**Product**
A six-axis collaborative robot arm with a gripper and a hand-held operator panel, on a workstation cabinet with a slotted table top.

**Who needs it**
Small and medium workshops that load machines or assemble in changing batches. They have a mains socket, but no compressed air and no robot engineer.

**Volume and cost**
- 100 stations a year.
- A middle-priced product.

**Arm**
- Payload 9 kg besides a 1 kg tool, with the centre of the load up to 100 mm in front of the tool flange.
- At least 1150 mm from shoulder to wrist. The far corners of the table needn't be reached.
- 2 m/s at full reach when nobody is near.
- Tool face to ISO 9409-1-50-4-M6.
- Sealed to IP54; safe beside people without a fence (ISO 10218-1, ISO/TS 15066).

**Gripper**
- Parts up to 120 mm wide and 2.5 kg.
- Keeps its grip when the power fails.

**Station**
- Table at least 1000 x 700 mm, 800 to 1050 mm above the floor, carrying 300 kg.
- Fixtures clamp in 8 mm slots at a pitch of 40 mm.
- The arm's mounting and its turning shoulder stay clear of the table, so that tall fixtures can stand anywhere on it.
- The customer can move the arm to the other end or to the back.
- Footprint with the operator panel, but without the arm, within 1800 x 1000 mm.
- Total mass under 400 kg.
- Bolted to the floor; takes up 20 mm of unevenness.
- The controller is locked inside and serviced from the front.

**Operator panel**
- Touch screen of at least 10 inches, with an emergency stop.
- Lifts off its holder.

**Supply**
- 230 V single phase, 10 A socket; 500 W on average.

# The design

**What the load asks of each joint**

The heaviest case is the arm stretched level, with 10 kg held 100 mm in front of the flange. I plan 617 mm for the upper arm, 570 for the forearm, 116 between wrist axes and 98 from the last crossing to the flange. The load then lies √(116² + 198²) = 230 mm from the first wrist axis, which can turn it straight outward. It hangs 617 + 570 + 230 = 1417 mm from the shoulder: 10 x 9.81 x 1.417 = 139 N m. I put the arm's own moment at about 125 N m, to be tested. The shoulder needs roughly 265 N m, and I rate it at 290.

At the elbow the load asks 10 x 9.81 x 0.800 = 78 N m. A rating of 130 leaves about 51, against 49 for an estimated 8 kg of forearm and wrists at 0.62 m. At the first wrist axis the lever is 230 mm, so 22.5 N m. A rating of 29 leaves 6.5 for the last wrist and the flange.

**Where the arm stands**

An arm on the table costs table, so I hang a console on the end wall. Upright there, with its foot centre 727 mm from the station's middle, the arm would still intrude: the shoulder joint's far end swings 294 mm round the first axis, so it would sweep about 140 mm in over a table that ends at 574. Leaning the first axis 45 degrees away lifts that swing clear. The turning shoulder comes nearest with the 15 mm rounding of its lid, centred 273 mm out along the swing and 60 mm aside: 727 + 127 - (273 + 60) x sin 45° - 15 = 604 mm. The upright leg of the table's end bar stops at 578.

The lean has a price. The shoulder moves 127 mm further out, and the base joint now works against gravity: 265 x sin 45° = 187 N m. It gets the same joint as the shoulder.

The console bolts through two rows of holes, 96 mm apart at a pitch of 48. Both ends and the back have these rows, so the arm can move. With the shoulder at its peak of 430 N m, and 44 kg of arm and load 257 mm outside the wall, the wall sees 430 + 111 = 541 N m. The top row lies 123 mm above the console's lower edge, so its four M10 screws share 4.4 kN. Two 10 mm backing strips spread that behind the 6 mm wall. How far the wall bends, and its stress, must be worked out before release.

**One joint, three sizes**

Six different joints are too much design for 100 arms a year. One size for all fails at the other extreme: the large joint's bought parts alone weigh 5.4 kg, and three of them at the wrist ask 3 x 5.4 x 9.81 x 1.187 = 189 N m. With the load that is 328, past the rating. So I draw one module in three sizes, with barrels of 150, 114 and 86 mm.

Each has a frameless motor, a hollow strain wave gear, a crossed roller bearing, a torque sensor and a spring brake:

- Base and shoulder: 2.9 N m x 160 x 0.65 = 302 N m; 2700 rpm / 160 = 101 degrees a second.
- Elbow: 1.55 x 120 x 0.7 = 130 N m; 150 degrees a second.
- Wrists: 0.42 x 100 x 0.7 = 29.4 N m; 228 degrees a second.

The shoulder's brake holds 2.5 x 160 = 400 N m, half as much again as the load.

The circular spline sits on the torque sensor, so nothing else may carry torque to the housing. Gear cover and stator case stand 1 mm clear of the bore, and soft gap filler carries the heat across. The cable tube turns with the output and carries its encoder ring. Its ball bearing and the read head's hole share one carrier, which keeps the encoder's air gap within a single part.

Housings are sand cast in A356: 100 to 300 a year of each size pays for a pattern, hardly for a die. Bores and faces are milled. The wrist casting needs a riser at its bearing web and a chill in the port's core. Lids are printed nylon with snap arms built along the layers. Hubs, covers and carriers are turned from 6061.

The arm tubes are drawn aluminium, 114.3 x 4 and 80 x 3, bonded and dowelled. Stiffness sets them: 430 N m stresses the upper tube to about 12 MPa even where its wall is turned to 3.7 mm. Under 265 N m it bends by ML/EI = 0.00065 rad over 362 mm, at most 0.8 mm at the wrist.

**A grip without air**

Sliding jaws would need a guide as wide as the opening. I use two parallelogram linkages with 100 mm links, driven by one crosshead on a lead screw. The pads open to 140 mm. A Tr6 x 1 thread climbs at 3.3 degrees and locks itself above a friction coefficient of 0.06. Greased steel on bronze has about 0.1, so the grip stays when power goes.

At mid-stroke a 600 N pull gives 600 x 18 / (2 x 100 x cos 18.3°) = 57 N a jaw before friction; I count on 50. With silicone pads at an assumed coefficient of 0.5, two jaws hold 50 N against the 25 N of a 2.5 kg part. The crosshead's lugs run in grooves in the cheeks, so the screw only pulls when one finger touches first.

**Cabinet and table**

A welded tube frame with cladding would need extra beams wherever the console might go. Folded 6 mm walls have rows of holes for it instead. Two identical end shells, a front frame and a rear wall bolt together on a 10 mm floor plate. All are laser cut, and the walls bent, which needs no dedicated tools at this volume.

The top is five slotted extrusions, 160 x 40 and 1148 long, over a clear span of 1062. Counting only the 3 mm outer skins, I = 2 x 127 x (20³ - 17³)/3, about 26 cm⁴ each. With 3000 N shared by all five at mid-span they sag less than 0.9 mm; with all of it on one, the stress is about 61 MPa, where 6063-T6 yields at 170 or more.

M20 spindles level the station. The controller stands on a tray that slides out 400 mm behind locked doors. The 12.1 inch operator panel rests in two open hooks.

**Cables and stopping**

The harness runs from board to board through the hollow joints. The large joint's 18 mm bore passes a 16.7 mm plug, and the elbow's 14 mm bore one of 11. Through the wrists go crimped contacts, which click into their plug afterwards. So no run is soldered on the arm. The strands lie loose and twist between a grommet and a clip. Outside, a coupling inside the console lets the arm come off, and an energy chain follows the tray.

The emergency stop's two channels run as plain wire to the safety board. It brakes by the motors for at most 0.4 s, then drops the brakes' supply and the gate drivers' supply and opens the 48 V.

**Building it**

Feet and floor come first, then walls, tray and controller while the top is open, then console, panel and doors, and last the profiles. Each joint is built on the bench with its length of harness. The arm then grows from the base outward, and each cable tail is fed on before its port closes. The lids go on after the tool flange, and come off with a blade through the gasket. The gripper's coupling is bolted to the flange before the gripper covers its screws.

**Check against the brief**

Two needs are missed: the speed, and the heaviest parts in the gripper. What they still ask for isn't in the model that follows, and holds up its release. A third, the footprint, is missed only with the arm at the back, and a fourth, the tool face, only in its pin hole.

- Payload: not shown yet. About 265 of 290 N m at the shoulder and 127 of 130 at the elbow leave under a tenth, on estimated masses. The arm's own moment must be worked out from its pieces before release, and is to be tested; past the ratings, it needs lighter links or stronger joints.
- Reach: met, 617 + 570 + 116 = 1303 mm. The far corner lies 1580 mm away and is out of reach.
- Speed: missed. The joints give 1.745 rad/s x 1.303 m = 2.27 m/s, but nothing yet tells the arm whether someone is near. Safety laser scanners low on the cabinet must slow it through the safety board; their number, their fields and the slow speed to ISO/TS 15066 are to be worked out, and they raise the price.
- Tool face: met in its 63 mm face, 31.5 mm bore and four M6 on a 50 mm circle. The pin hole misses: it is drawn at 5.98 mm for a press fit, and must become 6 H7.
- IP54 and safety beside people: to be tested.
- Gripper: 140 mm opening and self-locking, met; 2.5 kg missed with the flat pads. Stopped within 0.4 s on its way down, such a part pulls with at least 2.5 x (9.81 + 2.27 / 0.4) = 39 N, which leaves 1.3 where grippers are sized for 2. With that margin flat pads serve up to 25 / 15.5 = 1.6 kg at most, to be tested on real surfaces. Heavier parts need pads shaped to carry them, whose form has to be worked out from the workshop's own parts.
- Table: met, 1148 x 800 at 930 mm, 3000 N, slots as asked.
- Clear table and movable arm: met at both ends, where the shoulder stays 604 - 597 = 7 mm outside the wall. At the back the table overhangs the wall by 3, which would leave only 4 mm. So a 10 mm packing plate to go behind the console there, and screws 10 mm longer, come in the box and make it 14; neither is drawn in the model. That wall, which has no rails, is to be tested under the arm.
- Footprint: met with the console at either end, 1633 x about 910 mm with the hanging panel cable, or 1792 long with the console at the other end; a scanner at the back may stand out by 90 mm at most. Missed with the console at the back: it reaches 397 + 10 + 251 = 658 mm behind the station's middle, and the cable about 465 in front, so the depth is some 1123 mm. That stays open: either console, table and hanging cable together get 123 mm shallower there, the table by 100 at most, or the buyer, still to be asked, allows it.
- Mass: met, an estimated 354 kg; the arm may come out some 3 kg heavier.
- Floor: met, 25 mm of lift left on each spindle; it must be anchored before it runs.
- Controller: met. At full travel the last 41 mm of its depth stays behind the door line.
- Operator panel: met, 12.1 inches against 10, with an emergency stop, and it lifts out of its open hooks.
- Supply: 230 V met, and 10 A too: the peak of 1400 W draws 1400 / 230 = 6.1 A, and stays below 10 down to a power factor of 0.61; the 500 W average is to be tested.
- Cost: not costed; whether the price stays in the middle, scanners included, has to be worked out from quotes.

One hazard and two trade-offs remain. The joints have no hard stops, so software keeps their ranges; as a fault there could close the arm on a hand, both processors on each drive board must watch these limits too, and either must stop the joint. The second one's sensor sees a single turn, so it must count and store the turns. Neither function is in the model yet, and the hazard stays open until both are proven. The 48 V supply gives 25 A, or 1200 W, while base and shoulder at full torque and speed would take 1010 W mechanically, so the controller slows combined moves. And the supplied gripper holds far less than the arm can carry; heavier parts need another tool.

design.py (build123d, millimetres) builds the pieces and their assembly, and ends with product, the parts list, where each made piece names the folder of its shop programs. Its other words: bodies: what moves as one, the first standing still; joins: how the copies of a body hold; joints: a tree, each at 0 in the pose drawn; stops: copies that meet at the end of a range; loops: pins that close a linkage; couples: gears, screws, belts and cables; cables: drawn only; order: each copy with the way it comes from, and how far; show: about six seconds of the product at work; stands: false if it is held, hung or bolted down; mounted: what a wall, door or bench holds; carries: the load of its use; yearly: how many are made in a year; spec: the ratings, loads, sizes and flows of such a product; drives: what moves each axis; tools: tool points with their payload. Part 1 of 5:

FILE: design.py
"""Six-axis collaborative arm, with gripper and pendant, on a steel workstation with a slotted top."""
import functools
from dataclasses import dataclass
from math import atan, atan2, cos, degrees, hypot, radians, sin, sqrt, tan

from build123d import *


# ---------------------------------------------------------------- cabinet
LENGTH, WIDTH, CLEAR, PLATE = 1200, 800, 90, 10  # bottom plate, and its height over the floor
WALL, WALL_BEND, WALL_TOP, CORNER, SETBACK = 6, 8, 890, 54, 3
END_X, SIDE_Y, FLOOR = LENGTH / 2 - SETBACK, WIDTH / 2 - SETBACK, CLEAR + PLATE
SEAM_X = 357
EDGE_BREAK = 0.25  # on the open cut edges of the sheets that are too large to tumble
FLANGE, FLANGE_HOLE, FLANGE_Z = 58, 42, (160, 495, 830)  # bolted flanges behind the seams
RAIL_W, RAIL_L, RAIL_X, RAIL_Y = 60, 580, 555, (-260, -140, -20, 20, 140, 260)  # rails in the end shells
FLOOR_SCREW_Y = (-260, -140, 140, 260)
ROW_PITCH, ROW_COUNT, ROW_Z, ROW_HOLE = 48, 14, (849, 753), 10.5  # console holes on three sides
ROW = [(k - (ROW_COUNT - 1) / 2) * ROW_PITCH for k in range(ROW_COUNT)]
COVER, COVER_T, COVER_SCREWS, PORT = (60, 146), 2, (46, 132), (34, 108)  # cover plates and the openings behind them
COVER_X, COVER_Y, COVER_LOW, COVER_MID, COVER_HIGH = 453, 198, 214, 535, 776
HOOK_OUT, HOOK_UP, HOOK_Z, HOOK_GAP, HOOK_T, CABLE_HOLE_Z = 85, 45, 84, 24, 3, 29  # cable hooks
INLET, INLET_SCREWS, INLET_STUD = (28, 48), 66, (10, -46)
LUG_T, LUG_L, BOOT_Z, BOOT_GRIP, BOOT_WIRES = 1, 18, (-45, -7), 2, ((0, -15), (7, -15))  # earth terminals, and the boot over the inlet's
BOND_Z, BOND_FLOOR = (240, 300), ((300, -380), (420, -355))  # earth studs of a panel and of an end shell, and theirs in the floor
CLIP, HARNESS_CLIP = (12, 1.5, 2.4, 9, 6), (6, 1, 1.5, 7, 3)  # cable clips: width, band, tab, reach and screw
CLIP_W, CLIP_T, CLIP_TAB, CLIP_REACH, _ = CLIP
CLIPS = {"mains": (8, -380, -60, -1), "pendant": (7, 385, -60, 1), "robot": (10, 355, -120, -1)}  # cable, place, side of the screw
DOCK_Y, DOCK_Z, DOCK_H, DOCK_OUT, DOCK_W, DOCK_PIN, DOCK_PIN_L = -144, 102, 46, 92, 28, 12, 96  # upright pin on the left end
FOOT_X, FOOT_Y, FOOT_PLATE, FOOT_EDGE = 530, 330, (100, 150), 115
ANCHOR, ANCHOR_OUT, SIDE_HOLE, SIDE_PITCH, SPINDLE, SPINDLE_L = 18, 90, 12, 66, 20, 135  # anchors on 1060 x 840
PROFILE_L, PROFILE_W, PROFILE_H, PROFILES, SLOT_PITCH = 1148, 160, 40, 5, 40  # slot 8 profile
SLOT, SLOT_LIP, SLOT_ROOM, SLOT_DEPTH, CORE, END_SCREW_Y = 8.2, 4.5, 20, 12.3, 5, 60
BAR_T, BAR_FOOT = 4, 26
DOOR_W, DOOR_Z, DOOR_T, DOOR_FOLD, DOOR_GAP = 298, (130, 861), 3, 20, 3
HINGE_X, HINGE_Z, HINGE, HINGE_SCREWS = DOOR_W + DOOR_GAP / 2, (233, 757), (38, 7, 44), (13, 24)
LOCK_X, LOCK_Z, LOCK_D, LOCK_FLATS = 47, (154, 837), 19, 16
PULL_X, PULL_Z, PULL, PULL_CUT = 40, 494, (38, 92), (30, 80)
STOP_X, STOP, STOP_LAP = 180, (120, 30), 13  # door stops
TRAY_W, TRAY_Y, TRAY_Z, TRAY_FOLD, SHEET = 520, (-340, 260), 202, 72, 3  # controller tray
SLIDE_T, SLIDE_H, SLIDE_L, SLIDE_Z, SLIDE_Y, TRAY_TRAVEL = 13, 45, 550, 170, -295, 400
SLIDE_SCREWS, RUNNER_SCREWS, BRACKET_FOOT, BRACKET_SCREW_Y = (30, 275, 520), (40, 275, 510), 45, (-280, 200)
PLUNGER_Y, PLUNGER_Z, LATCH_HOLE, TRAY_STUD = -320, 139, 6.5, (-120, 120)
CHAIN_H, CHAIN_W, CHAIN_END, CHAIN_FOOT, CHAIN_SCREWS, CHAIN_Y = 25, 50, 40, 3, 22, (-100, 240, 300)  # energy chain; its fixed end, moving end and loop
BRACKET_X = TRAY_W / 2 + SLIDE_T
CONTROLLER, CONTROLLER_Y, CONTROLLER_FEET = (475, 268, 400), -90, (400, 200)

# ---------------------------------------------------------------- console and pendant
CONSOLE_Y, CONSOLE_W, CONSOLE_Z, CONSOLE_OUT, CONSOLE_NOSE = 240, 220, (720, 876), 248, 48
CONSOLE_CHEEK, CONSOLE_SCREW_X, CONSOLE_BOLT_Y = 790, (626, 760), (-72, -24, 24, 72)
MOUNT, MOUNT_TILT, MOUNT_BEND, MOUNT_HEEL = (727, CONSOLE_Y, 1016), 45, 12, 657  # middle of the robot's foot
MOUNT_OUTLINE = [(85, 110), (5, 139), (-100, 102), (-145, 0)]  # down the slope, and across
MOUNT_SCREW_X, MOUNT_SCREW_Y, MOUNT_WINDOW, MOUNT_WINDOW_AT, GUSSET_Y = (680, 785), 61, 38, 88, 95
MOUNT_SQUARE, MOUNT_SQUARE_HOLE, GUSSET_NOTCH, GUSSET_NOTCH_AT = 172, 7, 11, 60
CONNECTOR_D, CONNECTOR_L, CONNECTOR_X = 21, 50, 750  # M17 coupling of the robot cable, inside the console
PENDANT_AT, PENDANT_TILT, PENDANT_W, PENDANT_V, PENDANT_N = (796, -289, 782), 41, 296, (-99, 104, 136), (-32, -12, 2)
SCREEN, SCREEN_BODY, STOP_AT, PENDANT_BLEND, PENDANT_SCREWS = (260, 166), (270, 176, 12), (-27, 107), 8, ((-139, -90), (139, -90), (-139, 92), (139, 92))
HOLDER_Y, HOLDER_TOP, HOLDER_END, HOLDER_W, HOLDER_T, HOLDER_SCREW_Y, HOLDER_TAB_Y = -92, 873, 925, 46, 6, (-120, -24), 34
HOLDER_SLOTS, HOLDER_SLOT = (846, 884), (6, 18)
ARM_U, HOOK_U, STRAP, ARM_HOLES, HOOK_SCREW_V = 108, 133, 30, range(-80, 60, 20), (-60, 0)
ARM_T, CRADLE_T, CRADLE_SINK, SCREEN_POSTS, SCREEN_BUFFER = 5, 4, 9.4, (180, 120), 2.6
HOOK_BACK, PENDANT_RIB = (-76, 112), (3, 6, 14)  # the hooks' backs along the slope; ribs between the hooks
STRIP_V, STRIP_PAD, STRIP_SCREWS, STRIP_INSERT = -45, 3, 32, (3.5, 4)  # the terminal strip in the pendant, its pad, and the inserts of its screws
POLES, POLE_PITCH, POLE, POLE_TUBE, POLE_SCREW, POLE_SCREWS = 6, 8, (7, 16.5, 6.4, 13), (2.8, 4.4, 12.5, 3.4), (2.5, 4), 8.4  # a strip for 2.5 mm2

# ---------------------------------------------------------------- arm
BASE_HEIGHT, UPPER_ARM, FOREARM, FOREARM_SIDE, FLANGE_REACH = 180, 617, 570, 58, 98  # between the axes
POSE = (-23.5, -75.3, -88.3)
GRIP_HEADING = -25
GASKET_T, GASKET_FITTED, WEAR_T, HEAD_SUNK = 3, 2, 0.8, 0.4
CATCH_GROOVE, CATCH, SNAP_L, SNAP_T, SNAP_PLAY, SNAP_ANGLES = 4, 0.8, 20, 3, 0.3, (135, 45)  # the lids' snap arms, a pair at each rim
BASE_PLUG, BASE_PLUG_T, BASE_RECESS = 126, 2, 2.5
GAP, BAND_GRIP, BAND_PRESS = 1, 0.02, 0.5  # between the links of a joint; the share by which the band is smaller than its neck; how far it stands over the port's face
HUB_PLAY, RING_GRIP, RING_PLAY, BOND_PLAY, DOWEL_PLAY, TUBE_GRIP = 0.1, 0.01, 0.01, 0.05, 0.03, 0.04  # on the diameter
DOWEL_SLOT = 0.6  # length of the slot that leaves the centring to the hub's pilot
ODD_SCREW = 6  # degrees by which one radial screw of each port stands off its pitch, so that the port goes together one way only
FOOT_R, FOOT_RIM, FOOT_FLARE, FOOT_BOLTS, FOOT_SEAT, FOOT_WELL, FOOT_DOWELS, GLAND_Z, GLAND_SEAT = 105, 17, 44, 176, 12, 15, 150, 13, 28
UPPER_TUBE, FORE_TUBE, SPIGOT = (114.3, 4), (80, 3), 40  # outside and wall; bonded length
TUBE_CUT, BOND_GAP, TUBE_DOWEL = 0.3, 0.1, (5, 10)  # turned off a tube's end, and left for glue, a side; the dowel that clocks and secures each bond
COLLAR_STRAIGHT, COLLAR_L, TUBE_END_L = 24, 62, 14
BEND_PIVOT, BEND_R, BEND_END, BEND_WALL = 62, 48, 175, 6
TOOL_FACE, TOOL_PCD, TOOL_BORE, TOOL_STEP = 63, 50, 31.5, 6  # ISO 9409-1-50-4-M6
SOCKET_ANGLE = -60
TOOL_DECK, TOOL_WAY, CONTACT_D = 12, 12, 8  # the flange's floor, its hole, and the gripper's plug in it
TOOL_BOARD_R, TOOL_BOARD_HOLE, TOOL_POST_R, TOOL_POST_ANGLES = 32, 8, 26, (22, 180, 270)
TOOL_PLUGS = {"power": (-17, 12.5), "signals": (-3, 24.7), "gripper": (0, -14.5), "socket": (17, 0)}  # their pins; the socket's on its own radius
BOARD_T, STANDOFF, NOTCH, BOARD_SCREW_HOLE = 1.6, 6, (3, 18), 3.5  # the wide holes leave the board's place to the read head's nose
SIGNALS_D, SMALL_PLUG_H, HARNESS_SLEEVE = 2, 4.3, (0.4, 10)  # the harness's twisted four; JST GH headers; wall and length of the sleeve that a clip grips
MICRO_FIT, MEGA_FIT, PEG_HOLE = (4.32, 4.7), (7.3, 5.5), 3  # Molex headers: pegs before the pins; then between the pegs of four ways, or between the two rows
SENSOR_EXIT = -10  # degrees; where the sensor's leads rise through the port's opening
LEAD_PLUGS = {"motor": 90, "thermistor": 116, "brake": 203, "sensor": 244, "second sensor": 324}  # degrees round the board
HEAT_BLOCK_ANGLE, HEAT_PAD_T, HEAT_PAD_FITTED, FILLER_ARC = 150, 1.25, 1, 236
MOTOR_RING, OUTPUT_RING = (0.5, 3), (8, 8.8, 10.2, 11)  # over the brake: the motor's encoder ring; the output ring's hub, disc, lip and top
CARRIER, CARRIER_SINK, CARRIER_GRIP = (3.6, 7, 8.4), 2, 0.015  # over the brake: the encoder carrier's web, top and boss; its counterbores; its bearing's press fit
REGISTER, REGISTER_PLAY = (2, 1.5), 0.03  # the steps that centre brake and carrier, and the skirts over them
HEAD_W, HEAD_GAP, HEAD_NOSE, NOSE_PLAY = 10, 0.5, 5, 0.02  # the encoders' read head
SEAL_SHOULDER = 1.5  # behind the seal in the wave generator


@dataclass(frozen=True)
class Run:
    """A run of the harness: loose fine-strand PTFE cores for 48 V and a twisted four for bus and stop lines"""
    core: float
    bundle: float  # round them all
    lay: tuple  # degrees round the bundle at which the plus cores lie; the returns lie as far the other way
    plus: tuple  # their pins in the power header, from its middle
    height: float  # of that header
    lane: float  # width that its plug needs


HEAVY = Run(core=2.7, bundle=5.6, lay=(68,), plus=(3.6,), height=8.2, lane=18)  # 2.5 mm2 and XT60, for 25 A; the plug passes a bore of 16.7
LIGHT = Run(core=1.9, bundle=4.3, lay=(68,), plus=(-2.5,), height=5.2, lane=12)  # 1.5 mm2 and XT30, for 15 A; the plug passes a bore of 11
TWIN = Run(core=1.45, bundle=4.6, lay=(35, 105), plus=(-1.5, -4.5), height=4.4, lane=14)  # 2 x 0.75 mm2 and Micro-Fit, for 15 A; the crimped contacts pass, and then click into the plug


@dataclass(frozen=True)
class Size:
    """A joint module. Its z runs from the output face to the lid."""
    name: str
    r: float  # barrel
    wall: float
    low: float  # output face to the port's axis
    reach: float  # barrel's axis to the port's face
    blend: float
    slope: float  # of the lid
    rim: float  # port's axis to the middle of the rim
    crown: float  # and to the top of the lid
    lid_edge: float
    hub_d: float
    hub_t: float
    hub_rim: float
    hub_floor: float
    radial: tuple  # screws: thread, length, count
    hub_screws: tuple  # thread, length, count, circle
    hub_dowel: tuple
    bearing: tuple  # crossed rollers: outside, inner ring, width, pilot
    bearing_screws: tuple
    web: float
    flanges: tuple  # of the torque sensor
    gear: tuple  # strain wave set: size, ratio, pitch circle, outside, width, cup length, boss, bore
    cup_screws: tuple
    cup_dowels: tuple
    ring_screws: tuple
    cover_t: float
    pilot_r: float  # of the stator case on the gear cover
    case_screws: tuple
    motor: tuple  # outside, stack, end winding, air gap circle, rotor bore
    rotor_bearing: tuple  # bore, outside, width
    seal: tuple  # outside, width
    tube: tuple  # cable tube: outside, bore
    tube_bearing: tuple  # outside, width
    tube_seal: tuple
    brake: tuple  # outside, length, and the length of its screws
    board_screws: float  # circle
    board_r: float
    heat_block: tuple  # radial, across, radius of its middle
    tube_run: Run
    port_run: Run
    lead: float  # each of the motor's
    lead_spread: float  # degrees between them
    motor_plug: tuple  # radius and pitch of its pins, and the height of each row's leads
    rating: tuple  # N m rated and peak, degrees a second

    neck = property(lambda s: s.r - 2)
    bore_r = property(lambda s: s.r - s.wall)
    core_r = property(lambda s: s.hub_d / 2 - 4.5)
    z_web = property(lambda s: s.bearing[2] + s.web)
    z_ring = property(lambda s: s.bearing[2] + s.gear[5])
    z_cover = property(lambda s: s.z_ring + s.gear[4])
    z_case = property(lambda s: s.z_cover + s.cover_t)
    z_heads = property(lambda s: s.z_case - s.ring_screws[0] - 0.3 - CASE_STEP * (s.pilot_r < s.gear[3] / 2))  # seats of the circular spline's screws
    z_flange = property(lambda s: s.z_case - CASE_STEP + CASE_FLANGE)
    z_stack = property(lambda s: s.z_case + 1 + s.motor[2])
    z_wall = property(lambda s: s.z_stack + s.motor[1] + s.motor[2] + 1)
    z_brake = property(lambda s: s.z_wall + s.rotor_bearing[2] + END_FLOAT + SHIM_T + CASE_STEP)
    z_rear = property(lambda s: s.z_brake + s.brake[1])
    z_carrier = property(lambda s: s.z_rear + CARRIER[1])
    z_board = property(lambda s: s.z_carrier + STANDOFF)
    z_catches = property(lambda s: [round(s.low + s.rim + s.slope * s.r * share) - 9 for share in (-1, 0.5)])  # under the low and the high rim
    waist = property(lambda s: (s.z_web + s.flanges[0], s.z_ring - s.flanges[1]))
    cover_r = property(lambda s: s.bore_r - 1)
    sensor_r = property(lambda s: (s.gear[2] / 2 + 1.5, min(s.gear[3] / 2 + 4.5, s.cover_r)))
    tube_z = property(lambda s: (TUBE_STOP - s.hub_floor, s.z_rear + OUTPUT_RING[2]))
    ring_r = property(lambda s: s.journal / 2 + 2)  # output encoder ring
    head_r = property(lambda s: (s.ring_r + HEAD_GAP, s.ring_r + HEAD_GAP + HEAD_NOSE + 1))
    register_r = property(lambda s: s.brake[0] / 2 - REGISTER[0])
    board_hole = property(lambda s: s.tube[1] + 1)
    journal = property(lambda s: s.rotor_bearing[0] - 1)
    band_w = property(lambda s: s.reach - s.r - s.blend + 1)
    shaft_bore = property(lambda s: s.tube[0] + 2)
    sleeve = property(lambda s: s.lead + 1.3)
    sink_d = property(lambda s: round(2.24 * s.radial[0] + 2 * HEAD_SUNK, 2))
    # pins of the harness's headers, all on top of the board: power, then signals
    port_plugs = property(lambda s: ((s.ring_r + 1.2, 0), (s.board_r - 12, -2 * abs(s.port_run.plus[0]) - 7.3)))
    tube_plugs = property(lambda s: ((0, 5 - s.board_r), (-s.board_hole / 2 - 12.5, 0)))
    lead_plug_r = property(lambda s: s.board_r - 10)  # of the leads' sockets, under the board


SHOULDER = Size("Shoulder", r=75, wall=4.5, low=86, reach=101, blend=11, slope=0.33, rim=62, crown=81, lid_edge=15,
                hub_d=130, hub_t=15, hub_rim=10, hub_floor=7, radial=(6, 16, 10), hub_screws=(6, 20, 12, 88), hub_dowel=(8, 16),
                bearing=(136, 106, 16, 54), bearing_screws=(5, 25, 12, 122), web=7, flanges=(8, 9), gear=(40, 160, 101.6, 135, 17, 28.6, 64, 32),
                cup_screws=(10, 16, 8, 48), cup_dowels=(6, 16, 4, 54), ring_screws=(6, 30, 12, 120), cover_t=12, pilot_r=53, case_screws=(4, 12, 6, 126),
                motor=(100, 18, 6, 75, 62), rotor_bearing=(30, 42, 7), seal=(37, 4), tube=(20, 18), tube_bearing=(27, 4), tube_seal=(26, 4), brake=(100, 14, 25), board_screws=70, board_r=50,
                heat_block=(12, 20, 32), tube_run=HEAVY, port_run=HEAVY, lead=1.9, lead_spread=6, motor_plug=(28, 5.7, (4.3, 10)), rating=(290, 430, 100))
ELBOW = Size("Elbow", r=57, wall=4.5, low=65, reach=78, blend=8, slope=0.25, rim=52, crown=78, lid_edge=16,
             hub_d=96, hub_t=13, hub_rim=9, hub_floor=6, radial=(5, 16, 8), hub_screws=(5, 16, 8, 55), hub_dowel=(6, 12),
             bearing=(95, 68, 14, 42), bearing_screws=(4, 20, 12, 83), web=6, flanges=(5, 7.5), gear=(25, 120, 63.5, 85, 10, 21.8, 40, 20),
             cup_screws=(6, 14, 8, 30), cup_dowels=(4, 12, 4, 33), ring_screws=(4, 25, 16, 75), cover_t=12, pilot_r=44.5, case_screws=(4, 12, 4, 95),
             motor=(70, 22, 5, 51, 40), rotor_bearing=(25, 37, 7), seal=(33, 4), tube=(17, 14), tube_bearing=(23, 4), tube_seal=(23, 3), brake=(80, 12, 25), board_screws=70, board_r=44,
             heat_block=(12, 20, 32), tube_run=LIGHT, port_run=HEAVY, lead=1.7, lead_spread=9, motor_plug=(26, 3.5, (2.4,)), rating=(130, 180, 150))
WRIST = Size("Wrist", r=43, wall=4.5, low=53, reach=62, blend=8, slope=0.22, rim=43, crown=63, lid_edge=13,
             hub_d=71, hub_t=12, hub_rim=8, hub_floor=5, radial=(4, 12, 6), hub_screws=(4, 12, 8, 40), hub_dowel=(4, 10),
             bearing=(70, 50, 11, 28), bearing_screws=(3, 16, 8, 61), web=5, flanges=(5, 5), gear=(17, 100, 43.2, 60, 6.5, 21.4, 27.2, 11),
             cup_screws=(5, 12, 6, 19), cup_dowels=(3, 10, 3, 22), ring_screws=(3, 16, 8, 54), cover_t=8.5, pilot_r=32, case_screws=(3, 12, 3, 69),
             motor=(50, 14, 4, 35, 26), rotor_bearing=(17, 26, 5), seal=(23, 3), tube=(10, 8), tube_bearing=(15, 4), tube_seal=(14, 3), brake=(58, 10, 20), board_screws=50, board_r=34,
             heat_block=(10, 12, 23), tube_run=TWIN, port_run=LIGHT, lead=1.2, lead_spread=9, motor_plug=(17, 3, (2.4,)), rating=(29, 54, 225))
CASE_FLANGE, CASE_STEP, CASE_WALL, CUP_BOSS, WAIST_T = 5, 1.5, 4, 5, 0.4
SHAFT_FLAT, END_FLOAT, SHIM_T, BRAKE_PLAY, BRAKE_FLOAT, TUBE_STOP, HUB_PILOT = 0.8, 0.05, 0.5, 0.2, 0.8, 1.5, 2.5
SIDE = SHOULDER.reach + GAP + SHOULDER.low  # the upper arm lies so far beside axis 1
WRIST_STEP = WRIST.reach + GAP + WRIST.low
BEND_DROP = SIDE - ELBOW.low - GAP - FOREARM_SIDE  # from the elbow's mouth to the forearm's axis
BASE_TOP = BASE_HEIGHT - SHOULDER.low - GAP
TOOL_L = FLANGE_REACH - WRIST.low - GAP
UPPER_TUBE_L = UPPER_ARM - SHOULDER.reach - COLLAR_L - ELBOW.reach - TUBE_END_L
FORE_TUBE_L = FOREARM - WRIST.reach - TUBE_END_L - (BEND_END - SPIGOT)

# ---------------------------------------------------------------- gripper: z from the tool flange, fingers open along x
GRIP_D, COUPLING_T, GRIP_DECK, GRIP_END, CHEEK_GAP, CHEEK_T = 75, 10, 36, 77, 28, 6
GRIP_SCREWS, GRIP_MOTOR, GRIP_MOTOR_SCREWS = (28, 56), (40, 21), 30
OUTER_PIVOT, INNER_PIVOT, KNEE, LINK_L, LINK_W, EYE, PIN = (31, 50), (13, 70), 31, 100, 27, 5.5, 4
OPEN_ANGLE, SHUT_ANGLE, TAIL, TOE_IN = 40, -3.4, 18, 0.25  # the fingers' toe-in takes up the pins' play, so that the pads lie flat on the part
TONGUE, FORK, FINGER_W, FINGER_T, FINGER_TIP, PAD_T, PAD_L = 12, 18, 22, 6, 216, 3, 58
PIN_PLAY, PIN_GRIP, TAIL_SLOT_W, MILLED_CORNER = 0.03, 0.02, 4.1, 6
FORK_W = TONGUE + 0.2
LEAD_D, LEAD, LEAD_L, LEAD_NUT, CROSS_H, CROSS_END = 6, 1, 35, 9, 12, 5  # Tr6 x 1, which locks itself; its nut and crosshead
GUIDE_W, GUIDE_DEPTH, GUIDE_PLAY, GUIDE_CORNER = 6, 3, 0.08, 2.5  # the crosshead's lugs, and their grooves in the cheeks
BODY_DOWEL, BODY_DOWEL_PCD, CHEEK_DOWEL, CHEEK_DOWEL_PITCH, DOWEL_HOLE = (4, 10), 62, (3, 10), 14, 7
SWING = (OPEN_ANGLE - SHUT_ANGLE) / 2
STROKE = 2 * TAIL * tan(radians(SWING))
CROSS_PIN = (OUTER_PIVOT[0] - TAIL, OUTER_PIVOT[1] + STROKE / 2)
OUTER_TIP, INNER_TIP = ((x + LINK_L * sin(radians(OPEN_ANGLE)), z + LINK_L * cos(radians(OPEN_ANGLE))) for x, z in (OUTER_PIVOT, INNER_PIVOT))
FINGER_X = INNER_TIP[0] - EYE + 1.5

CLEARANCE = {3: 3.4, 4: 4.5, 5: 5.5, 6: 6.6, 8: 9, 10: 11}
PITCH = {2.5: 0.45, 3: 0.5, 4: 0.7, 5: 0.8, 6: 1, 8: 1.25, 10: 1.5, 20: 2.5}
CAP_HEAD = {3: (5.5, 2.5), 4: (7, 3), 5: (8.5, 4), 6: (10, 5), 8: (13, 6), 10: (16, 8)}  # ISO 4762: head, key
BUTTON_HEAD = {2.5: (4.7, 1.5), 3: (5.7, 2), 4: (7.6, 2.5), 5: (9.5, 3), 6: (10.5, 4), 8: (14, 5)}  # ISO 7380
UP, DOWN = (Align.CENTER, Align.CENTER, Align.MIN), (Align.CENTER, Align.CENTER, Align.MAX)
X, Y, Z = Vector(1, 0, 0), Vector(0, 1, 0), Vector(0, 0, 1)


# ---------------------------------------------------------------- sketches and hole patterns
def frame(origin, z, x=None):
    return Location(Plane(origin=origin, z_dir=z, x_dir=x))


def outline(points, plane=Plane.XZ):
    """A closed sketch. A third number rounds that corner, or chamfers it if it is negative."""
    corners, edges = [Vector(*p[:2]) for p in points], []
    ends = []
    for k, p in enumerate(points):
        here = corners[k]
        back, on = ((corners[(k + way) % len(points)] - here).normalized() for way in (-1, 1))
        size, half = p[2] if len(p) > 2 else 0, radians(back.get_angle(on)) / 2
        cut = size / tan(half) if size > 0 else -size
        ends.append((here + back * cut, here + on * cut))
        if size > 0:
            edges.append(Edge.make_three_point_arc(ends[k][0], here + (back + on).normalized() * (size / sin(half) - size), ends[k][1]))
        elif size:
            edges.append(Edge.make_line(*ends[k]))
    edges += [Edge.make_line(a[1], b[0]) for a, b in zip(ends, ends[1:] + ends[:1]) if (a[1] - b[0]).length > 1e-6]
    face = Face(Wire(edges))
    return plane * (face if face.normal_at().Z > 0 else -face)


def folded(points, t, radius, plane):
    """Section of a bent sheet: one face runs through the points, and the metal lies on their left. A third number is that bend's own inner radius."""
    path = [Vector(*p[:2]) for p in points]
    ways = [(b - a).normalized() for a, b in zip(path, path[1:])]
    near, far = [], []
    for p, here, a, b in zip(points, path, ways[:1] + ways, ways + ways[-1:]):
        inner, turn = p[2] if len(p) > 2 else radius, a.cross(b).Z
        across = here + Z.cross(a + b) * (t / (1 + a.dot(b)))
        radii = (0, 0) if abs(turn) < 1e-9 else (inner + t, inner) if turn > 0 else (inner, inner + t)
        near.append((here.X, here.Y, radii[0]))
        far.append((across.X, across.Y, radii[1]))
    return outline(near + far[::-1], plane)


def bar(points, r, plane=Plane.XZ):
    """Sketch of a bar of half-width r with round ends, along the points."""
    with BuildSketch(plane) as sketch:
        for a, b in zip(points, points[1:]):
            SlotCenterPoint(((a[0] + b[0]) / 2, (a[1] + b[1]) / 2), b, 2 * r)
    return sketch.sketch


def drill(places, d, depth):
    """Holes along -z of each place, in the part that is being built."""
    with Locations(*places):
        Cylinder(d / 2, depth, align=DOWN, mode=Mode.SUBTRACT)


def recess(places, w, h, r, depth):
    extrude([at * outline([(u * w / 2, v * h / 2, r) for u, v in ((-1, -1), (1, -1), (1, 1), (-1, 1))], Plane.XY) for at in places], amount=-depth, mode=Mode.SUBTRACT)


def break_edges(part, size):
    """Chamfers the square edges of the sheet that is being built; a size of 0 leaves them as cut."""
    normals = {}
    for face in part.faces():
        for edge in face.edges():
            normals.setdefault(edge, []).append(face.normal_at(edge @ 0.5))
    if size:
        chamfer([edge for edge, beside in normals.items() if beside[0].dot(beside[-1]) < 0.5], size)


def ring(inner, outer, low, high, edge=0):
    return outline([(inner, low), (outer, low, -edge), (outer, high, -edge), (inner, high)])


def circle_of(count, d, z, start=0, flip=False):
    return [Rot(0, 0, start + 360 * k / count) * Pos(d / 2, 0, z) * Rot(180 * flip, 0, 0) for k in range(count)]


def pattern(screws, z, half=False, flip=False):
    return circle_of(screws[2], screws[3], z, 180 / screws[2] * half, flip)


def corners_of(w, h, z=0):
    return [Pos(u * w / 2, v * h / 2, z) for u in (-1, 1) for v in (-1, 1)]


def on(base, places):
    return [base * at for at in places]


def sunk(places, by):
    return [at * Pos(0, 0, -by) for at in places]


def radial_places(s, r):
    """Round a port whose face is z = 0 and whose bore lies below."""
    return [Rot(0, 0, (k + 0.5) * 360 / s.radial[2] + ODD_SCREW * (k == 0)) * frame((r, 0, -s.hub_t / 2), X, Z) for k in range(s.radial[2])]


def port_of(s):
    return frame((s.reach, 0, s.low), X, Z)


def slant_of(s, height):
    return Pos(0, 0, s.low + height) * Rot(0, -degrees(atan(s.slope)), 0)


def port_holes(s, at):
    r, sink, depth = CLEARANCE[s.radial[0]] / 2, s.sink_d / 2, s.neck - s.hub_d / 2 + 1
    for hole in on(at, radial_places(s, s.neck)):
        revolve(hole * Rot(0, 0, 70) * outline([(0, -depth), (r, -depth), (r, r - sink), (sink + 0.5, 0.5), (0, 0.5)]), Axis(hole), mode=Mode.SUBTRACT)


# ---------------------------------------------------------------- standard parts
@functools.cache
def make_cap_screw(d, length):
    head, key = CAP_HEAD[d]
    with BuildPart() as screw:
        revolve(outline([(0, -length), (d / 2, -length, -d / 10), (d / 2, 0), (head / 2, 0), (head / 2, d, -d / 10), (0, d)]), Axis.Z)
        with BuildSketch(Plane.XY.offset(d)):
            RegularPolygon(key / 2, 6, major_radius=False)
        extrude(amount=-d / 2, mode=Mode.SUBTRACT)
    return screw.part


@functools.cache
def make_button_screw(d, length):
    (head, key), high = BUTTON_HEAD[d], 0.55 * d
    with BuildPart() as screw:
        revolve(outline([(0, -length), (d / 2, -length, -d / 10), (d / 2, 0), (head / 2, 0), (head / 2, 0.2 * high), (0.4 * head, 0.6 * high), (0.62 * key, high), (0, high)]), Axis.Z)
        with BuildSketch(Plane.XY.offset(high)):
            RegularPolygon(key / 2, 6, major_radius=False)
        extrude(amount=-0.6 * high, mode=Mode.SUBTRACT)
    return screw.part


@functools.cache
def make_countersunk_screw(d, length):
    key = BUTTON_HEAD[d][1]
    with BuildPart() as screw:  # ISO 10642
        revolve(outline([(0, -length), (d / 2, -length, -d / 10), (d / 2, -0.62 * d), (1.12 * d, 0), (0, 0)]), Axis.Z)
        with BuildSketch():
            RegularPolygon(key / 2, 6, major_radius=False)
        extrude(amount=-0.4 * d, mode=Mode.SUBTRACT)
    return screw.part


def make_nut(d, flats, high):
    with BuildPart() as nut:
        with BuildSketch():
            RegularPolygon(flats / 2, 6, major_radius=False)
            Circle(d / 2, mode=Mode.SUBTRACT)
        extrude(amount=high)
    return nut.part


def make_ring(bore, outside, high, low=0):
    with BuildPart() as part:
        revolve(ring(bore / 2, outside / 2, low, low + high), Axis.Z)
    return part.part


def make_pin(d, length, low=0):
    with BuildPart() as pin:
        revolve(ring(0, d / 2, low, low + length, d / 10), Axis.Z)
    return pin.part


def make_gland(thread, flats, cable):
    with BuildPart() as gland:
        with BuildSketch():
            RegularPolygon(flats / 2, 6, major_radius=False)
        extrude(amount=5)
        revolve(outline([(0, -8), (thread / 2, -8), (thread / 2, 5), (flats / 2 - 0.5, 5), (flats / 2 - 0.5, 18, 3), (0, 18)]), Axis.Z)
        Hole(cable / 2)
    return gland.part


def make_lug(d):
    with BuildPart() as lug:
        with BuildSketch():
            Circle(d)
            Rectangle(4, LUG_L, align=(Align.CENTER, Align.MAX))
            Circle(d / 2 + 0.2, mode=Mode.SUBTRACT)
        extrude(amount=LUG_T)
        with Locations(frame((0, -LUG_L, 2.4), Y)):
            Cylinder(2.2, 8, align=UP)
    return lug.part


def make_clip(d, sizes=CLIP):
    """About its screw; the cable runs along y. The band opens between its two tabs, which the screw shuts and which are drawn as one"""
    width, band, tab, reach, screw = sizes
    with BuildPart() as clip:
        with BuildSketch(Plane.XZ):
            with Locations((screw, 0)):
                Rectangle(screw + reach + d / 2, tab, align=(Align.MAX, Align.MIN))
            with Locations((-reach - d / 2, d / 2 + band)):
                Circle(d / 2 + band - 0.1)
                Circle(d / 2, mode=Mode.SUBTRACT)
        extrude(amount=width / 2, both=True)
        drill([Pos(0, 0, tab)], screw + 0.4, tab)
    return clip.part


def in_clip(d, sizes=CLIP):
    """The middle of what a clip holds, with its z along the cable."""
    return frame((-sizes[3] - d / 2, 0, d / 2 + sizes[1]), Y, X)


# ---------------------------------------------------------------- cabinet; the end shell is the right one, the panels stand in front
FRONT, END = frame((0, -SIDE_Y, 0), -Y, X), frame((END_X, 0, 0), X, Y)  # outer faces, with their y upward
TURNED = Rot(0, 0, 180)
FRONT_COVERS = [FRONT * Pos(COVER_X, z) for z in (COVER_LOW, COVER_HIGH)]
REAR_COVERS = [TURNED * FRONT * Pos(-COVER_X, z) for z in (COVER_LOW, COVER_HIGH)]
END_COVERS = [END * Pos(y, z) for y in (-COVER_Y, COVER_Y) for z in (COVER_LOW, COVER_MID)]
COVER_HOLES = [hole for at in FRONT_COVERS + REAR_COVERS + END_COVERS for hole in on(at, corners_of(*COVER_SCREWS))]
DOCK_EYE, DOCK_SCREWS = Pos(DOCK_OUT - DOCK_W / 2, 0, DOCK_H), [frame((SHEET, 0, DOCK_H / 2 + dz), X, Y) for dz in (-7, 7)]
DOCK_HOLES = [Pos(END_X - SHEET, -DOCK_Y, DOCK_Z) * at for at in DOCK_SCREWS]
SEAM_HOLES = [frame((SEAM_X, side * (SIDE_Y - FLANGE_HOLE), z), -X, Y) for side in (-1, 1) for z in FLANGE_Z]
FEET = [Pos(u * FOOT_X, v * FOOT_Y) * Rot(0, 0, 90 - 90 * v) for u in (-1, 1) for v in (-1, 1)]
FLOOR_HOLES = [Pos(u * RAIL_X, y, FLOOR) for u in (-1, 1) for y in FLOOR_SCREW_Y]
BRACKET_HOLES = [Pos(u * (BRACKET_X + BRACKET_FOOT - 15), y, FLOOR) for u in (-1, 1) for y in BRACKET_SCREW_Y]
EARTH_STUD = Pos(-450, 280, FLOOR)
PANEL_STUD, SHELL_STUD = (frame((SEAM_X + u * WALL, FLANGE_HOLE - SIDE_Y, z), X * u, Y * u) for u, z in zip((-1, 1), BOND_Z))
FLOOR_STUDS = [end * Pos(*p, FLOOR) * Rot(0, 0, turn) for end in (Location(), TURNED) for p, turn in zip(BOND_FLOOR, (90, -90))]
CHAIN_ENDS = [Pos(0, y - CHAIN_END / 2, z) for y, z in zip(CHAIN_Y, (FLOOR, TRAY_Z))]
CHAIN_HOLES = [Pos(u * CHAIN_SCREWS / 2, 0) for u in (-1, 1)]
CLIP_HOLES = [Pos(x + side * (CLIP_REACH + d / 2), y, FLOOR) * Rot(0, 0, 90 - 90 * side) for d, x, y, side in CLIPS.values()]
THREAD_SINK = 0.5  # at the open, lower ends of the bottom plate's threads
FLOOR_THREADS = {d: [at * Pos(0, 0, -PLATE) * Rot(180, 0, 0) for at in places]
                 for d, places in ((8, FLOOR_HOLES), (6, BRACKET_HOLES + CLIP_HOLES + FLOOR_STUDS + [EARTH_STUD]), (4, on(CHAIN_ENDS[0], CHAIN_HOLES)))}
INLET_HOLES = [Pos(0, v * INLET_SCREWS / 2, COVER_T) for v in (-1, 1)]
TRAY_MID = sum(TRAY_Y) / 2


def make_bottom_plate(edge=EDGE_BREAK):
    with BuildPart() as plate:
        with BuildSketch(Plane.XY.offset(CLEAR)):
            RectangleRounded(LENGTH, WIDTH, CORNER + SETBACK)
        extrude(amount=PLATE)
        drill(on(Pos(0, 0, FLOOR), FEET), SPINDLE + 1, PLATE)
        break_edges(plate, edge)
        for d, places in FLOOR_THREADS.items():
            with Locations(*places):
                CounterSinkHole(d / 2, d / 2 + THREAD_SINK, PLATE, 90)
    return plate.part


def make_end_shell(edge=EDGE_BREAK):
    half = [(SEAM_X, FLANGE - SIDE_Y), (SEAM_X, -SIDE_Y), (END_X, -SIDE_Y, CORNER - WALL)]
    with BuildPart() as shell:
        extrude(folded(half + [(p[0], -p[1], *p[2:]) for p in half[::-1]], WALL, WALL_BEND, Plane.XY.offset(FLOOR)), amount=WALL_TOP - FLOOR)
        recess(FRONT_COVERS + REAR_COVERS + END_COVERS, *PORT, 6, WALL)
        drill([END * Pos(y, z) for y in ROW for z in ROW_Z], ROW_HOLE, WALL)
        break_edges(shell, edge)
        drill(COVER_HOLES + DOCK_HOLES, 5, WALL)
        drill(SEAM_HOLES + [SHELL_STUD], 6, WALL)
        drill(sunk([PANEL_STUD], WALL), 9, WALL)  # room for the tip of the panel's earth screw
    return shell.part


def make_wall_rail():
    with BuildPart() as rail:
        with BuildSketch():
            with Locations((END_X - WALL - RAIL_W / 2, 0)):
                RectangleRounded(RAIL_W, RAIL_L, 2)
        extrude(amount=PLATE)
        drill([Pos(RAIL_X, y, PLATE) for y in RAIL_Y], CLEARANCE[8], PLATE)
    return rail.part


def make_panel(front, edge=EDGE_BREAK):
    """The front frame with the door opening, or the rear wall with console holes."""
    path = [(-SEAM_X, FLANGE - SIDE_Y), (-SEAM_X, -SIDE_Y), (SEAM_X, -SIDE_Y), (SEAM_X, FLANGE - SIDE_Y)]
    with BuildPart() as panel:
        extrude(folded(path, WALL, WALL_BEND, Plane.XY.offset(FLOOR)), amount=WALL_TOP - FLOOR)
        if front:
            recess([FRONT * Pos(0, sum(DOOR_Z) / 2)], 2 * (DOOR_W + DOOR_GAP), DOOR_Z[1] - DOOR_Z[0] + 2 * DOOR_GAP, 1, WALL)
        else:
            drill([FRONT * Pos(x, z) for x in ROW[1:-1] for z in ROW_Z], ROW_HOLE, WALL)
        break_edges(panel, edge)
        drill([frame((u * SEAM_X, FLANGE_HOLE - SIDE_Y, z), X * u, Y) for u in (-1, 1) for z in FLANGE_Z], 7, WALL)
        drill([PANEL_STUD], 6, WALL)
        drill(sunk([SHELL_STUD], WALL), 9, WALL)  # room for the tip of the shell's earth screw
        if front:
            drill(hinge_holes(1, 1) + hinge_holes(-1, 1), 6, WALL)
    return panel.part


def hinge_holes(side, leaf):
    return [FRONT * Pos(side * (HINGE_X + leaf * HINGE_SCREWS[0]), z + v * HINGE_SCREWS[1] / 2) for z in HINGE_Z for v in (-1, 1)]


def make_door(side, edge=EDGE_BREAK):
    left, right = sorted((side * DOOR_GAP / 2, side * DOOR_W))
    path = [(left, DOOR_FOLD - SIDE_Y), (left, -SIDE_Y), (right, -SIDE_Y), (right, DOOR_FOLD - SIDE_Y)]
    with BuildPart() as door:
        extrude(folded(path, DOOR_T, DOOR_T, Plane.XY.offset(DOOR_Z[0])), amount=DOOR_Z[1] - DOOR_Z[0])
        break_edges(door, edge)
        with BuildSketch(*(Plane(FRONT * Pos(side * LOCK_X, z)) for z in LOCK_Z)):  # double-D holes of the cam locks
            Circle(LOCK_D / 2 + 0.15)
            Rectangle(LOCK_FLATS + 0.3, 2 * LOCK_D, mode=Mode.INTERSECT)
        extrude(amount=-DOOR_T, mode=Mode.SUBTRACT)
        recess([FRONT * Pos(side * PULL_X, PULL_Z)], PULL_CUT[0] + 0.2, PULL_CUT[1] + 0.2, 1.5, DOOR_T)
        drill(hinge_holes(side, -1), CLEARANCE[5], DOOR_T)
    return door.part


def make_door_stop():
    with BuildPart() as strip:
        with BuildSketch():
            RectangleRounded(*STOP, 3)
        extrude(amount=SHEET)
    return strip.part


def make_hinge_leaf(fixed):
    """The pin is z; the leaves lie on y = 7, the fixed one toward +x, and meet at half a turn."""
    width, thick, high = HINGE
    way = 1 if fixed else -1
    with BuildPart() as leaf:
        with Locations((way * width / 4, thick / 2)):
            Box(width / 2, thick, high)
        fillet(leaf.edges().filter_by(Axis.Y).sort_by(Axis.X, reverse=fixed)[:2], 3)
        Cylinder(thick - 0.1, high)
        gaps = [(0, high / 2 + 0.2)] if fixed else [(v * 3 * high / 8, high / 4) for v in (-1, 1)]
        for z, length in gaps:
            with Locations((0, 0, z)):
                Cylinder(thick + 0.2, length, mode=Mode.SUBTRACT)
        Cylinder(2.5 if fixed else 2.55, high, mode=Mode.ADD if fixed else Mode.SUBTRACT)
        drill([frame((way * HINGE_SCREWS[0], thick, v * HINGE_SCREWS[1] / 2), Y, X) for v in (-1, 1)], 5, 6)
    return leaf.part


def make_lock_body(face, high):
    with BuildPart() as body:
        with BuildSketch():
            Circle(LOCK_D / 2)
            Rectangle(LOCK_FLATS, 2 * LOCK_D, mode=Mode.INTERSECT)
        extrude(amount=-16)
        revolve(outline([(0, 0), (face / 2, 0), (face / 2, high, -high / 2), (0, high)]), Axis.Z)
        drill([frame((0, 0, -16), -Z)], 10.1, 14)
        recess([Pos(0, 0, high)], 2.5, 12, 0.5, 2)  # key slot
    return body.part


def make_lock_cam():
    reach = -WALL - 0.05
    with BuildPart() as cam:
        extrude(folded([(38, reach), (15, reach), (15, -16.1), (-9, -16.1)], 2.5, 1, Plane.YZ), amount=8, both=True)
        revolve(ring(0, 5, -16.1, -2.1), Axis.Z)
    return cam.part


def make_pull():
    with BuildPart() as pull:
        with BuildSketch():
            RectangleRounded(*PULL, 2)
        extrude(amount=2)
        with BuildSketch():
            RectangleRounded(*PULL_CUT, 1.5)
        extrude(amount=-14)
        for u in (-1, 1):  # barbs behind the door
            extrude(outline([(u * PULL_CUT[0] / 2, -DOOR_T), (u * (PULL_CUT[0] / 2 + 0.6), -DOOR_T), (u * PULL_CUT[0] / 2, -DOOR_T - 4)]), amount=8, both=True)
        recess([Pos(0, 0, 2)], PULL_CUT[0] - 3, PULL_CUT[1] - 3, 1, 14.5)
    return pull.part


def make_cover_plate(inlet=False):
    with BuildPart() as plate:
        with BuildSketch():
            RectangleRounded(*COVER, 6)
        extrude(amount=COVER_T)
        drill(corners_of(*COVER_SCREWS, COVER_T), CLEARANCE[5], COVER_T)
        if inlet:
            recess([Pos(0, 0, COVER_T)], INLET[0] + 0.4, INLET[1] + 0.4, 1, COVER_T)
            drill(INLET_HOLES, CLEARANCE[3], COVER_T)
            drill([Pos(*INLET_STUD, COVER_T)], CLEARANCE[4], COVER_T)  # earth stud
    return plate.part


def make_hook_plate():
    with BuildPart() as plate:
        extrude(folded([(-COVER[1] / 2, 0), (HOOK_Z, 0), (HOOK_Z, HOOK_OUT - HOOK_T), (HOOK_Z + HOOK_UP, HOOK_OUT - HOOK_T)], HOOK_T, HOOK_T, Plane.YZ), amount=COVER[0] / 2, both=True)
        fillet(plate.edges().filter_by(Axis.Z).group_by(Axis.Y)[0] + plate.edges().filter_by(Axis.Z).group_by(Axis.Y)[-1], 6)
        recess([Pos(0, HOOK_Z + HOOK_UP, HOOK_OUT)], HOOK_GAP, 60, 10, HOOK_T)
        drill(corners_of(*COVER_SCREWS, HOOK_T), CLEARANCE[5], HOOK_T)
        drill([Pos(0, CABLE_HOLE_Z, HOOK_T)], 14, HOOK_T)
    return plate.part


def make_grommet():
    with BuildPart() as grommet:
        revolve(outline([(5, -2), (6.5, -2), (8, -0.5), (8, 0), (7, 0), (7, HOOK_T), (9, HOOK_T), (9, HOOK_T + 2, 1), (5, HOOK_T + 2)]), Axis.Z)
    return grommet.part


def make_inlet():
    with BuildPart() as inlet:
        with BuildSketch():
            RectangleRounded(INLET[0] + 8, INLET_SCREWS + 12, 4)
        extrude(amount=3)
        with BuildSketch():
            RectangleRounded(*INLET, 1)
        extrude(amount=-28)
        recess([Pos(0, -10, 3)], 24, 17, 2, 16)
        with Locations((0, 13, 3)):
            Box(20, 13, 4, align=UP)
        drill([Pos(0, v * INLET_SCREWS / 2, 3) for v in (-1, 1)], CLEARANCE[3], 3)
    return inlet.part


def make_inlet_boot():
    low, high = BOOT_Z
    with BuildPart() as boot:
        with BuildSketch(Plane.XY.offset(low)):
            RectangleRounded(INLET[0] + 3, INLET[1] + 3, 2.5)
        extrude(amount=high - low)
        recess([Pos(0, 0, high)], INLET[0] - BOOT_GRIP, INLET[1] - BOOT_GRIP, 1, high - low - 1.5)
        drill([Pos(0, 0, high)], 8.4, high - low)
        drill([Pos(*p, high) for p in BOOT_WIRES], 3.4, high - low)
    return boot.part


def make_dock_bracket():
    with BuildPart() as bracket:
        extrude(folded([(DOCK_OUT, DOCK_H), (0, DOCK_H), (0, 0), (DOCK_OUT, 0)], SHEET, SHEET, Plane.XZ), amount=DOCK_W / 2, both=True)
        drill([DOCK_EYE], DOCK_PIN + 0.4, DOCK_H)
        drill(DOCK_SCREWS, CLEARANCE[5], SHEET)
    return bracket.part


def make_foot_plate():
    with BuildPart() as plate:
        with BuildSketch():
            with Locations((0, FOOT_EDGE - FOOT_PLATE[1] / 2)):
                RectangleRounded(*FOOT_PLATE, 3)
        extrude(amount=PLATE)
        drill([Pos(0, 0, PLATE)], SPINDLE, PLATE)
        drill([Pos(0, ANCHOR_OUT, PLATE)], ANCHOR, PLATE)
        drill([Pos(u * SIDE_PITCH / 2, ANCHOR_OUT, PLATE) for u in (-1, 1)], SIDE_HOLE, PLATE)
    return plate.part


def profile_section():
    """Outline and hollows of the top profile, across and up from its middle."""
    cells = [(k - 1.5) * SLOT_PITCH for k in range(4)]
    slot = [(-SLOT / 2, 0), (-SLOT / 2, SLOT_LIP), (-SLOT_ROOM / 2, SLOT_LIP), (-SLOT_ROOM / 2, SLOT_LIP + 2.5), (-SLOT / 2 - 0.6, SLOT_DEPTH)]
    slot += [(-u, v) for u, v in slot[::-1]]
    w, h = PROFILE_W / 2, PROFILE_H / 2
    half = [(-w + 2, -h), *((y + u, v - h) for y in cells for u, v in slot), (w - 2, -h), (w, 2 - h), *((w - v, u) for u, v in slot), (w, h - 2)]
    hollow = [(-7, -17), (7, -17), (7, -11.5), (13, -5.5), (13, 5.5), (7, 11.5), (7, 17), (-7, 17), (-7, 11.5), (-13, 5.5), (-13, -5.5), (-7, -11.5)]
    return half + [(-u, -v) for u, v in half], [[(y + u, v) for u, v in hollow] for y in (-SLOT_PITCH, 0, SLOT_PITCH)], cells


PROFILE_ENDS = [frame((u * PROFILE_L / 2, v * END_SCREW_Y, 0), X * u, Y) for u in (-1, 1) for v in (-1, 1)]
PROFILE_Y = [(k - (PROFILES - 1) / 2) * PROFILE_W for k in range(PROFILES)]
BAR_HOLES = [frame((PROFILE_L / 2 + BAR_T, y + v * END_SCREW_Y, WALL_TOP + PROFILE_H / 2), X, Y) for y in PROFILE_Y for v in (-1, 1)]


def make_top_profile():
    edge, hollows, cells = profile_section()
    with BuildPart() as profile:
        extrude(outline(edge, Plane.YZ), amount=PROFILE_L / 2, both=True)
        extrude([outline(h, Plane.YZ) for h in hollows], amount=PROFILE_L / 2, both=True, mode=Mode.SUBTRACT)
        drill([frame((PROFILE_L / 2, y, 0), X, Y) for y in cells], CORE, PROFILE_L)
        drill(PROFILE_ENDS, 6, 16)
    return profile.part


def make_slot_nut():
    with BuildPart() as nut:
        extrude(outline([(-6.9, 0), (6.9, 0), (6.9, 3), (3.5, 6.5), (-3.5, 6.5), (-6.9, 3)], Plane.YZ), amount=11, both=True)
        drill([Pos(0, 0, 6.5)], 8, 6.5)
    return nut.part


def make_end_bar(edge=EDGE_BREAK):
    x = PROFILE_L / 2
    with BuildPart() as angle:
        extrude(folded([(x, WALL_TOP + PROFILE_H), (x, WALL_TOP), (x + BAR_FOOT, WALL_TOP)], BAR_T, BAR_T, Plane.XZ), amount=WIDTH / 2, both=True)
        fillet(angle.edges().filter_by(Axis.Z).group_by(Axis.X)[-1], 12)
        break_edges(angle, edge)
        drill(BAR_HOLES, CLEARANCE[6], BAR_T)
    return angle.part

# ---------------------------------------------------------------- tray and controller
def make_slide_bracket():
    """For either side, about the middle of the tray."""
    with BuildPart() as bracket:
        extrude(folded([(BRACKET_X, TRAY_Z - 5), (BRACKET_X, FLOOR), (BRACKET_X + BRACKET_FOOT, FLOOR)], SHEET, SHEET, Plane.XZ), amount=(TRAY_Y[1] - TRAY_Y[0]) / 2, both=True)
        drill([Pos(BRACKET_X + BRACKET_FOOT - 15, y - TRAY_MID, FLOOR + SHEET) for y in BRACKET_SCREW_Y], CLEARANCE[6], SHEET)
        side = frame((BRACKET_X + SHEET, 0, SLIDE_Z), X, Y)
        drill([side * Pos(v * (SLIDE_Y + y - TRAY_MID), 0) for y in SLIDE_SCREWS for v in (-1, 1)], CLEARANCE[4], SHEET)
        drill([side * Pos(PLUNGER_Y - TRAY_MID, PLUNGER_Z - SLIDE_Z)], 12.4, SHEET)
    return bracket.part


def make_slide_rail():
    """Along y from its front end; its back is x = 0. Lugs at the rear and near the front end the runner's travel."""
    with BuildPart() as rail:
        h = SLIDE_H / 2
        extrude(outline([(0, -h), (0, h), (-11, h), (-11, h - 6), (-9, h - 6), (-9, h - 2), (-4, h - 2), (-4, 2 - h), (-9, 2 - h), (-9, 6 - h), (-11, 6 - h), (-11, -h)]), amount=-SLIDE_L)
        for y in (SLIDE_L - 2.5, SLIDE_L - TRAY_TRAVEL - 17.5):
            with Locations((-5, y, 0)):
                Box(2, 5, 12)
        drill([frame((0, y, 0), X, Y) for y in SLIDE_SCREWS], 4, 4)
    return rail.part  # ball cages and middle rail left out


def make_slide_runner():
    with BuildPart() as runner:
        h = SLIDE_H / 2 - 2.05
        extrude(outline([(-SLIDE_T, 5 - h), (-8.95, 5 - h), (-8.95, -h), (-4.05, -h), (-4.05, -8), (-7, -8), (-7, 8), (-4.05, 8), (-4.05, h), (-8.95, h), (-8.95, h - 5), (-SLIDE_T, h - 5)]), amount=5 - SLIDE_L)
        with Locations((-5.75, SLIDE_L - 10, 0)):
            Box(2.5, 10, 12)
        drill([frame((-SLIDE_T, y, 0), -X, Y) for y in RUNNER_SCREWS], 4, 6)
    return runner.part


PLUNGER = frame((BRACKET_X + SHEET, PLUNGER_Y, PLUNGER_Z), X, Y)  # its pin rides on the tray's flange, and drops in at either end of the travel
RUNNER_HOLES = [frame((u * (TRAY_W / 2 - SHEET), SLIDE_Y + y, SLIDE_Z), -X * u, Y) for u in (-1, 1) for y in RUNNER_SCREWS]


def make_tray(edge=EDGE_BREAK):
    w = TRAY_W / 2
    with BuildPart() as tray:
        extrude(folded([(w, TRAY_Z - TRAY_FOLD), (w, TRAY_Z), (-w, TRAY_Z), (-w, TRAY_Z - TRAY_FOLD)], SHEET, SHEET, Plane.XZ.offset(-TRAY_Y[1])), amount=TRAY_Y[1] - TRAY_Y[0])
        recess([Pos(0, TRAY_Y[0] + 35, TRAY_Z)], 120, 30, 14, SHEET)  # hand hole
        break_edges(tray, edge)
        drill(RUNNER_HOLES, CLEARANCE[4], SHEET)
        drill([frame((w, PLUNGER_Y + out, PLUNGER_Z), X, Y) for out in (0, TRAY_TRAVEL)], LATCH_HOLE, SHEET)
        drill(on(CHAIN_ENDS[1], CHAIN_HOLES) + [Pos(*TRAY_STUD, TRAY_Z)], CLEARANCE[4], SHEET)
        drill(on(Pos(0, CONTROLLER_Y), corners_of(*CONTROLLER_FEET, TRAY_Z)), CLEARANCE[6], SHEET)
    return tray.part


def make_plunger_body():
    with BuildPart() as body:
        with BuildSketch():
            RegularPolygon(7, 6, major_radius=False)
        extrude(amount=10)
        revolve(ring(0, 6, -14, 0), Axis.Z)
        revolve(outline([(0, -14), (3.05, -14), (3.05, -8), (4.5, -8), (4.5, 1), (3.05, 1), (3.05, 10), (0, 10)]), Axis.Z, mode=Mode.SUBTRACT)
    return body.part


def make_plunger_pin():
    with BuildPart() as pin:
        revolve(outline([(0, -20), (3, -20, -0.5), (3, -8), (4.4, -8), (4.4, -5), (3, -5), (3, 10.2), (7, 10.2), (7, 18), (12, 21), (12, 28, 3), (0, 28)]), Axis.Z)
    return pin.part


def make_chain_end():
    with BuildPart() as end:
        Box(CHAIN_W, CHAIN_END, CHAIN_H, align=UP)
        with Locations((0, 0, CHAIN_FOOT)):
            Box(CHAIN_W - 10, CHAIN_END, CHAIN_H, align=UP, mode=Mode.SUBTRACT)
        drill(sunk(CHAIN_HOLES, -CHAIN_FOOT), CLEARANCE[4], CHAIN_FOOT)
    return end.part


def make_controller():
    w, d, h = CONTROLLER
    with BuildPart() as case:
        with Locations(*corners_of(*CONTROLLER_FEET)):
            Cylinder(15, 15, align=UP)
        with BuildSketch(Plane.XY.offset(15)):
            RectangleRounded(w, d, 6)
        extrude(amount=h - 15)
        extrude(folded([(80, h), (60, h + 40), (-60, h + 40), (-80, h)], 12, 8, Plane.XZ.shift_origin((0, 0, 0))), amount=12, both=True)
        with Locations(frame((40 - w / 2, -d / 2, h / 2), -Y, X)):  # lock
            Cylinder(14, 4, align=UP)
        recess([frame((u * w / 2, 0, 120 + 20 * k), X * u, Y) for u in (-1, 1) for k in range(5)], 140, 8, 2, 4)  # fan louvres
        drill([at * Rot(180, 0, 0) for at in corners_of(*CONTROLLER_FEET)], 6, 12)
    return case.part


# ---------------------------------------------------------------- console
CONSOLE = Pos(0, CONSOLE_Y)
DECK = CONSOLE_Z[1] + PLATE
SLOPE_NORMAL = Vector(sin(radians(MOUNT_TILT)), 0, cos(radians(MOUNT_TILT)))
DOWNHILL = Y.cross(SLOPE_NORMAL)
BASE = frame(MOUNT, SLOPE_NORMAL, DOWNHILL)
